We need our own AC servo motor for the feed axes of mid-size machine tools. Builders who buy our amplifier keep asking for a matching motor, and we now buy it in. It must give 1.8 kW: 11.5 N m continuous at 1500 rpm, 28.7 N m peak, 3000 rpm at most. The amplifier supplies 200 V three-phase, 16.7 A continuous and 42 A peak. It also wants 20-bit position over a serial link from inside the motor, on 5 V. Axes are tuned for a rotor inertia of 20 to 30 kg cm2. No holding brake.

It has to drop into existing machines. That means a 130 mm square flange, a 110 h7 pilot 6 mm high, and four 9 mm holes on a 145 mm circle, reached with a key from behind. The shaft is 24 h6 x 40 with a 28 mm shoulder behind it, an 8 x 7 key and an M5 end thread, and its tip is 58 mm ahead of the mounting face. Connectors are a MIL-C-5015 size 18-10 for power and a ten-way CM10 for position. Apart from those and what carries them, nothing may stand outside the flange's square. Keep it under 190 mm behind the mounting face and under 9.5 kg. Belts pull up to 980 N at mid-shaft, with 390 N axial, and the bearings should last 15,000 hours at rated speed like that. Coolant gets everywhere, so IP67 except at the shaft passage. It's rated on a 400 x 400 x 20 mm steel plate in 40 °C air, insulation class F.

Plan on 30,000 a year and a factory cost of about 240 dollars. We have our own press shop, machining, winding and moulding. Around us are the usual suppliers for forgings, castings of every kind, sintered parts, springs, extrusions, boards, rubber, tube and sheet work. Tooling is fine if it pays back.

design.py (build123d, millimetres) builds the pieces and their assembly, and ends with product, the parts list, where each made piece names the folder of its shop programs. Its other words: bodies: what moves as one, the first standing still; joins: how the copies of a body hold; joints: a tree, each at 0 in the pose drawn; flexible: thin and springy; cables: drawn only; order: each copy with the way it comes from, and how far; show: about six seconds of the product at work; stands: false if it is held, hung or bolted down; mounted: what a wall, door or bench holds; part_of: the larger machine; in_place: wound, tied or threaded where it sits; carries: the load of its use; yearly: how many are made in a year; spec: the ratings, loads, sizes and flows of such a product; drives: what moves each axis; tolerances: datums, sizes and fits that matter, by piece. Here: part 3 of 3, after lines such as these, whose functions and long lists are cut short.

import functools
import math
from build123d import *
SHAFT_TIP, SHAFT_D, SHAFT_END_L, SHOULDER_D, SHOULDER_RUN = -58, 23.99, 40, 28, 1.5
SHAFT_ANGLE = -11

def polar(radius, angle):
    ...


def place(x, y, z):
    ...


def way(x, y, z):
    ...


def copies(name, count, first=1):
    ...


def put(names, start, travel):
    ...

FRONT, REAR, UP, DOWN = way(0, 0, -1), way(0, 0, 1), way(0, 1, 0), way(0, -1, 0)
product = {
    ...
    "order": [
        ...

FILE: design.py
        {"group": "rear end", "steps": [
            {"put": ["Rear bracket-1"]},
            put("Bearing sleeve-1", FRONT, 40),
            put("Rear O-ring-1", FRONT, 10),
            put("Earth terminal-1", FRONT, 25),
            put("Small spring washer-1", FRONT, 25),
            put("Earth screw-1", FRONT, 30),
            put("Shim-1", FRONT, 40),
            put("Wave washer-1", FRONT, 40)]},
        put("@rear end", REAR, 55),
        put(copies("Spring washer", 4, 5), REAR, 40),
        put(copies("Frame bolt", 4, 5), REAR, 60),
        put("Power gasket-1", UP, 10),
        put("Power receptacle-1", UP, 20),
        put(copies("Power receptacle screw", 4), UP, 30),
        {"group": "light source", "steps": [{"put": ["Dust ring-1"]}, put("Emitter-1", FRONT, 15)]},
        {"group": "encoder", "steps": [
            {"put": ["Encoder base-1"]},
            put(copies("Board dowel", 2), REAR, 10),
            put(["Hub bearing outer-2", "Hub bearing inner-2"], REAR, 15),
            put("Encoder hub-1", REAR, 25),
            put(["Hub bearing outer-1", "Hub bearing inner-1"], FRONT, 20),
            put("Hub wave washer-1", FRONT, 15),
            put("Hub circlip-1", FRONT, 15),
            put("@light source", REAR, 25),
            # While the hub turns in its bearings, the disc is nudged under a microscope until its track runs true within 0.003; then ultraviolet light cures the glue
            put("Code disc-1", REAR, 10)]},
        # Each leaf is pinched and pushed in behind its lips, flush with the tongue; flanks, crowns and heels get a film of the hub bearings' low-vapour grease
        {"group": "coupler", "steps": [{"put": ["Coupler-1"]}, put("Coupler leaf-1", FRONT, 10), put("Coupler leaf-2", REAR, 10)]},
        put("@coupler", REAR, 20),
        put("@encoder", REAR, 20),
        put(copies("Base screw", 3), REAR, 30),
        {"group": "board", "steps": [{"put": ["Encoder board-1"]}, put("Detector-1", FRONT, 10), put(["Board header-1", "Emitter header-1"], REAR, 10)]},
        put("@board", REAR, 10),
        put(copies("Board screw", 3), REAR, 15),
        put("Emitter plug-1", DOWN, 8),
        {"group": "cover", "steps": [
            {"put": ["Encoder cover-1"]},
            put("Encoder gasket-1", UP, 10),
            put("Encoder receptacle-1", UP, 20),
            put(copies("Encoder receptacle screw", 4), UP, 20)]},
        put("Cover gasket-1", REAR, 25),
        put("Harness plug-1", DOWN, 8),
        put("@cover", REAR, 30),
        put(copies("Cover screw", 4), REAR, 35),
        # The slots clock the disc to the magnets. The test stand then drives the shaft against a reference encoder, and writes the angle
        # from the index to the zero of phase U's voltage, and the error that is left in a turn, into the encoder's memory
        put("Nameplate-1", UP, 10),
        put("Nameplate film-1", UP, 10),
        put("Warning label-1", way(-1, 0, 0), 10),
        put("Key-1", way(*polar(1, 90 + SHAFT_ANGLE), 0), 10),
        put("Power cap-1", UP, 25),
        put("Encoder cap-1", UP, 15),
    ],
    "show": [{"move": {"shaft": 360}, "seconds": 1.5}, {"move": {"shaft": 180}, "seconds": 1}, {"move": {"shaft": 1440}, "seconds": 3.5, "steady": True}],
    "stands": False,
    "mounted": ["Front bracket-1"],
    "part_of": "machine tool feed axis",
    "carries": [{"on": ["Shaft-1"], "newtons": 980}],
    "spec": {
        "size": [229, 130, None], "grams": 8600, "volts": 200, "watts": 1800,
        "mates": [["Front bracket-1", "PCD 145"]],
        "loads": [{"on": "Shaft-1", "newtons": 980, "way": [0, 0, -1], "at": place(0, 0, SHAFT_TIP + SHAFT_END_L / 2)},
                  {"on": "Shaft-1", "newtons": 390, "way": REAR, "at": place(0, 0, SHAFT_TIP)},
                  {"joint": "shaft", "newton_metres": 28.7}],
    },
}
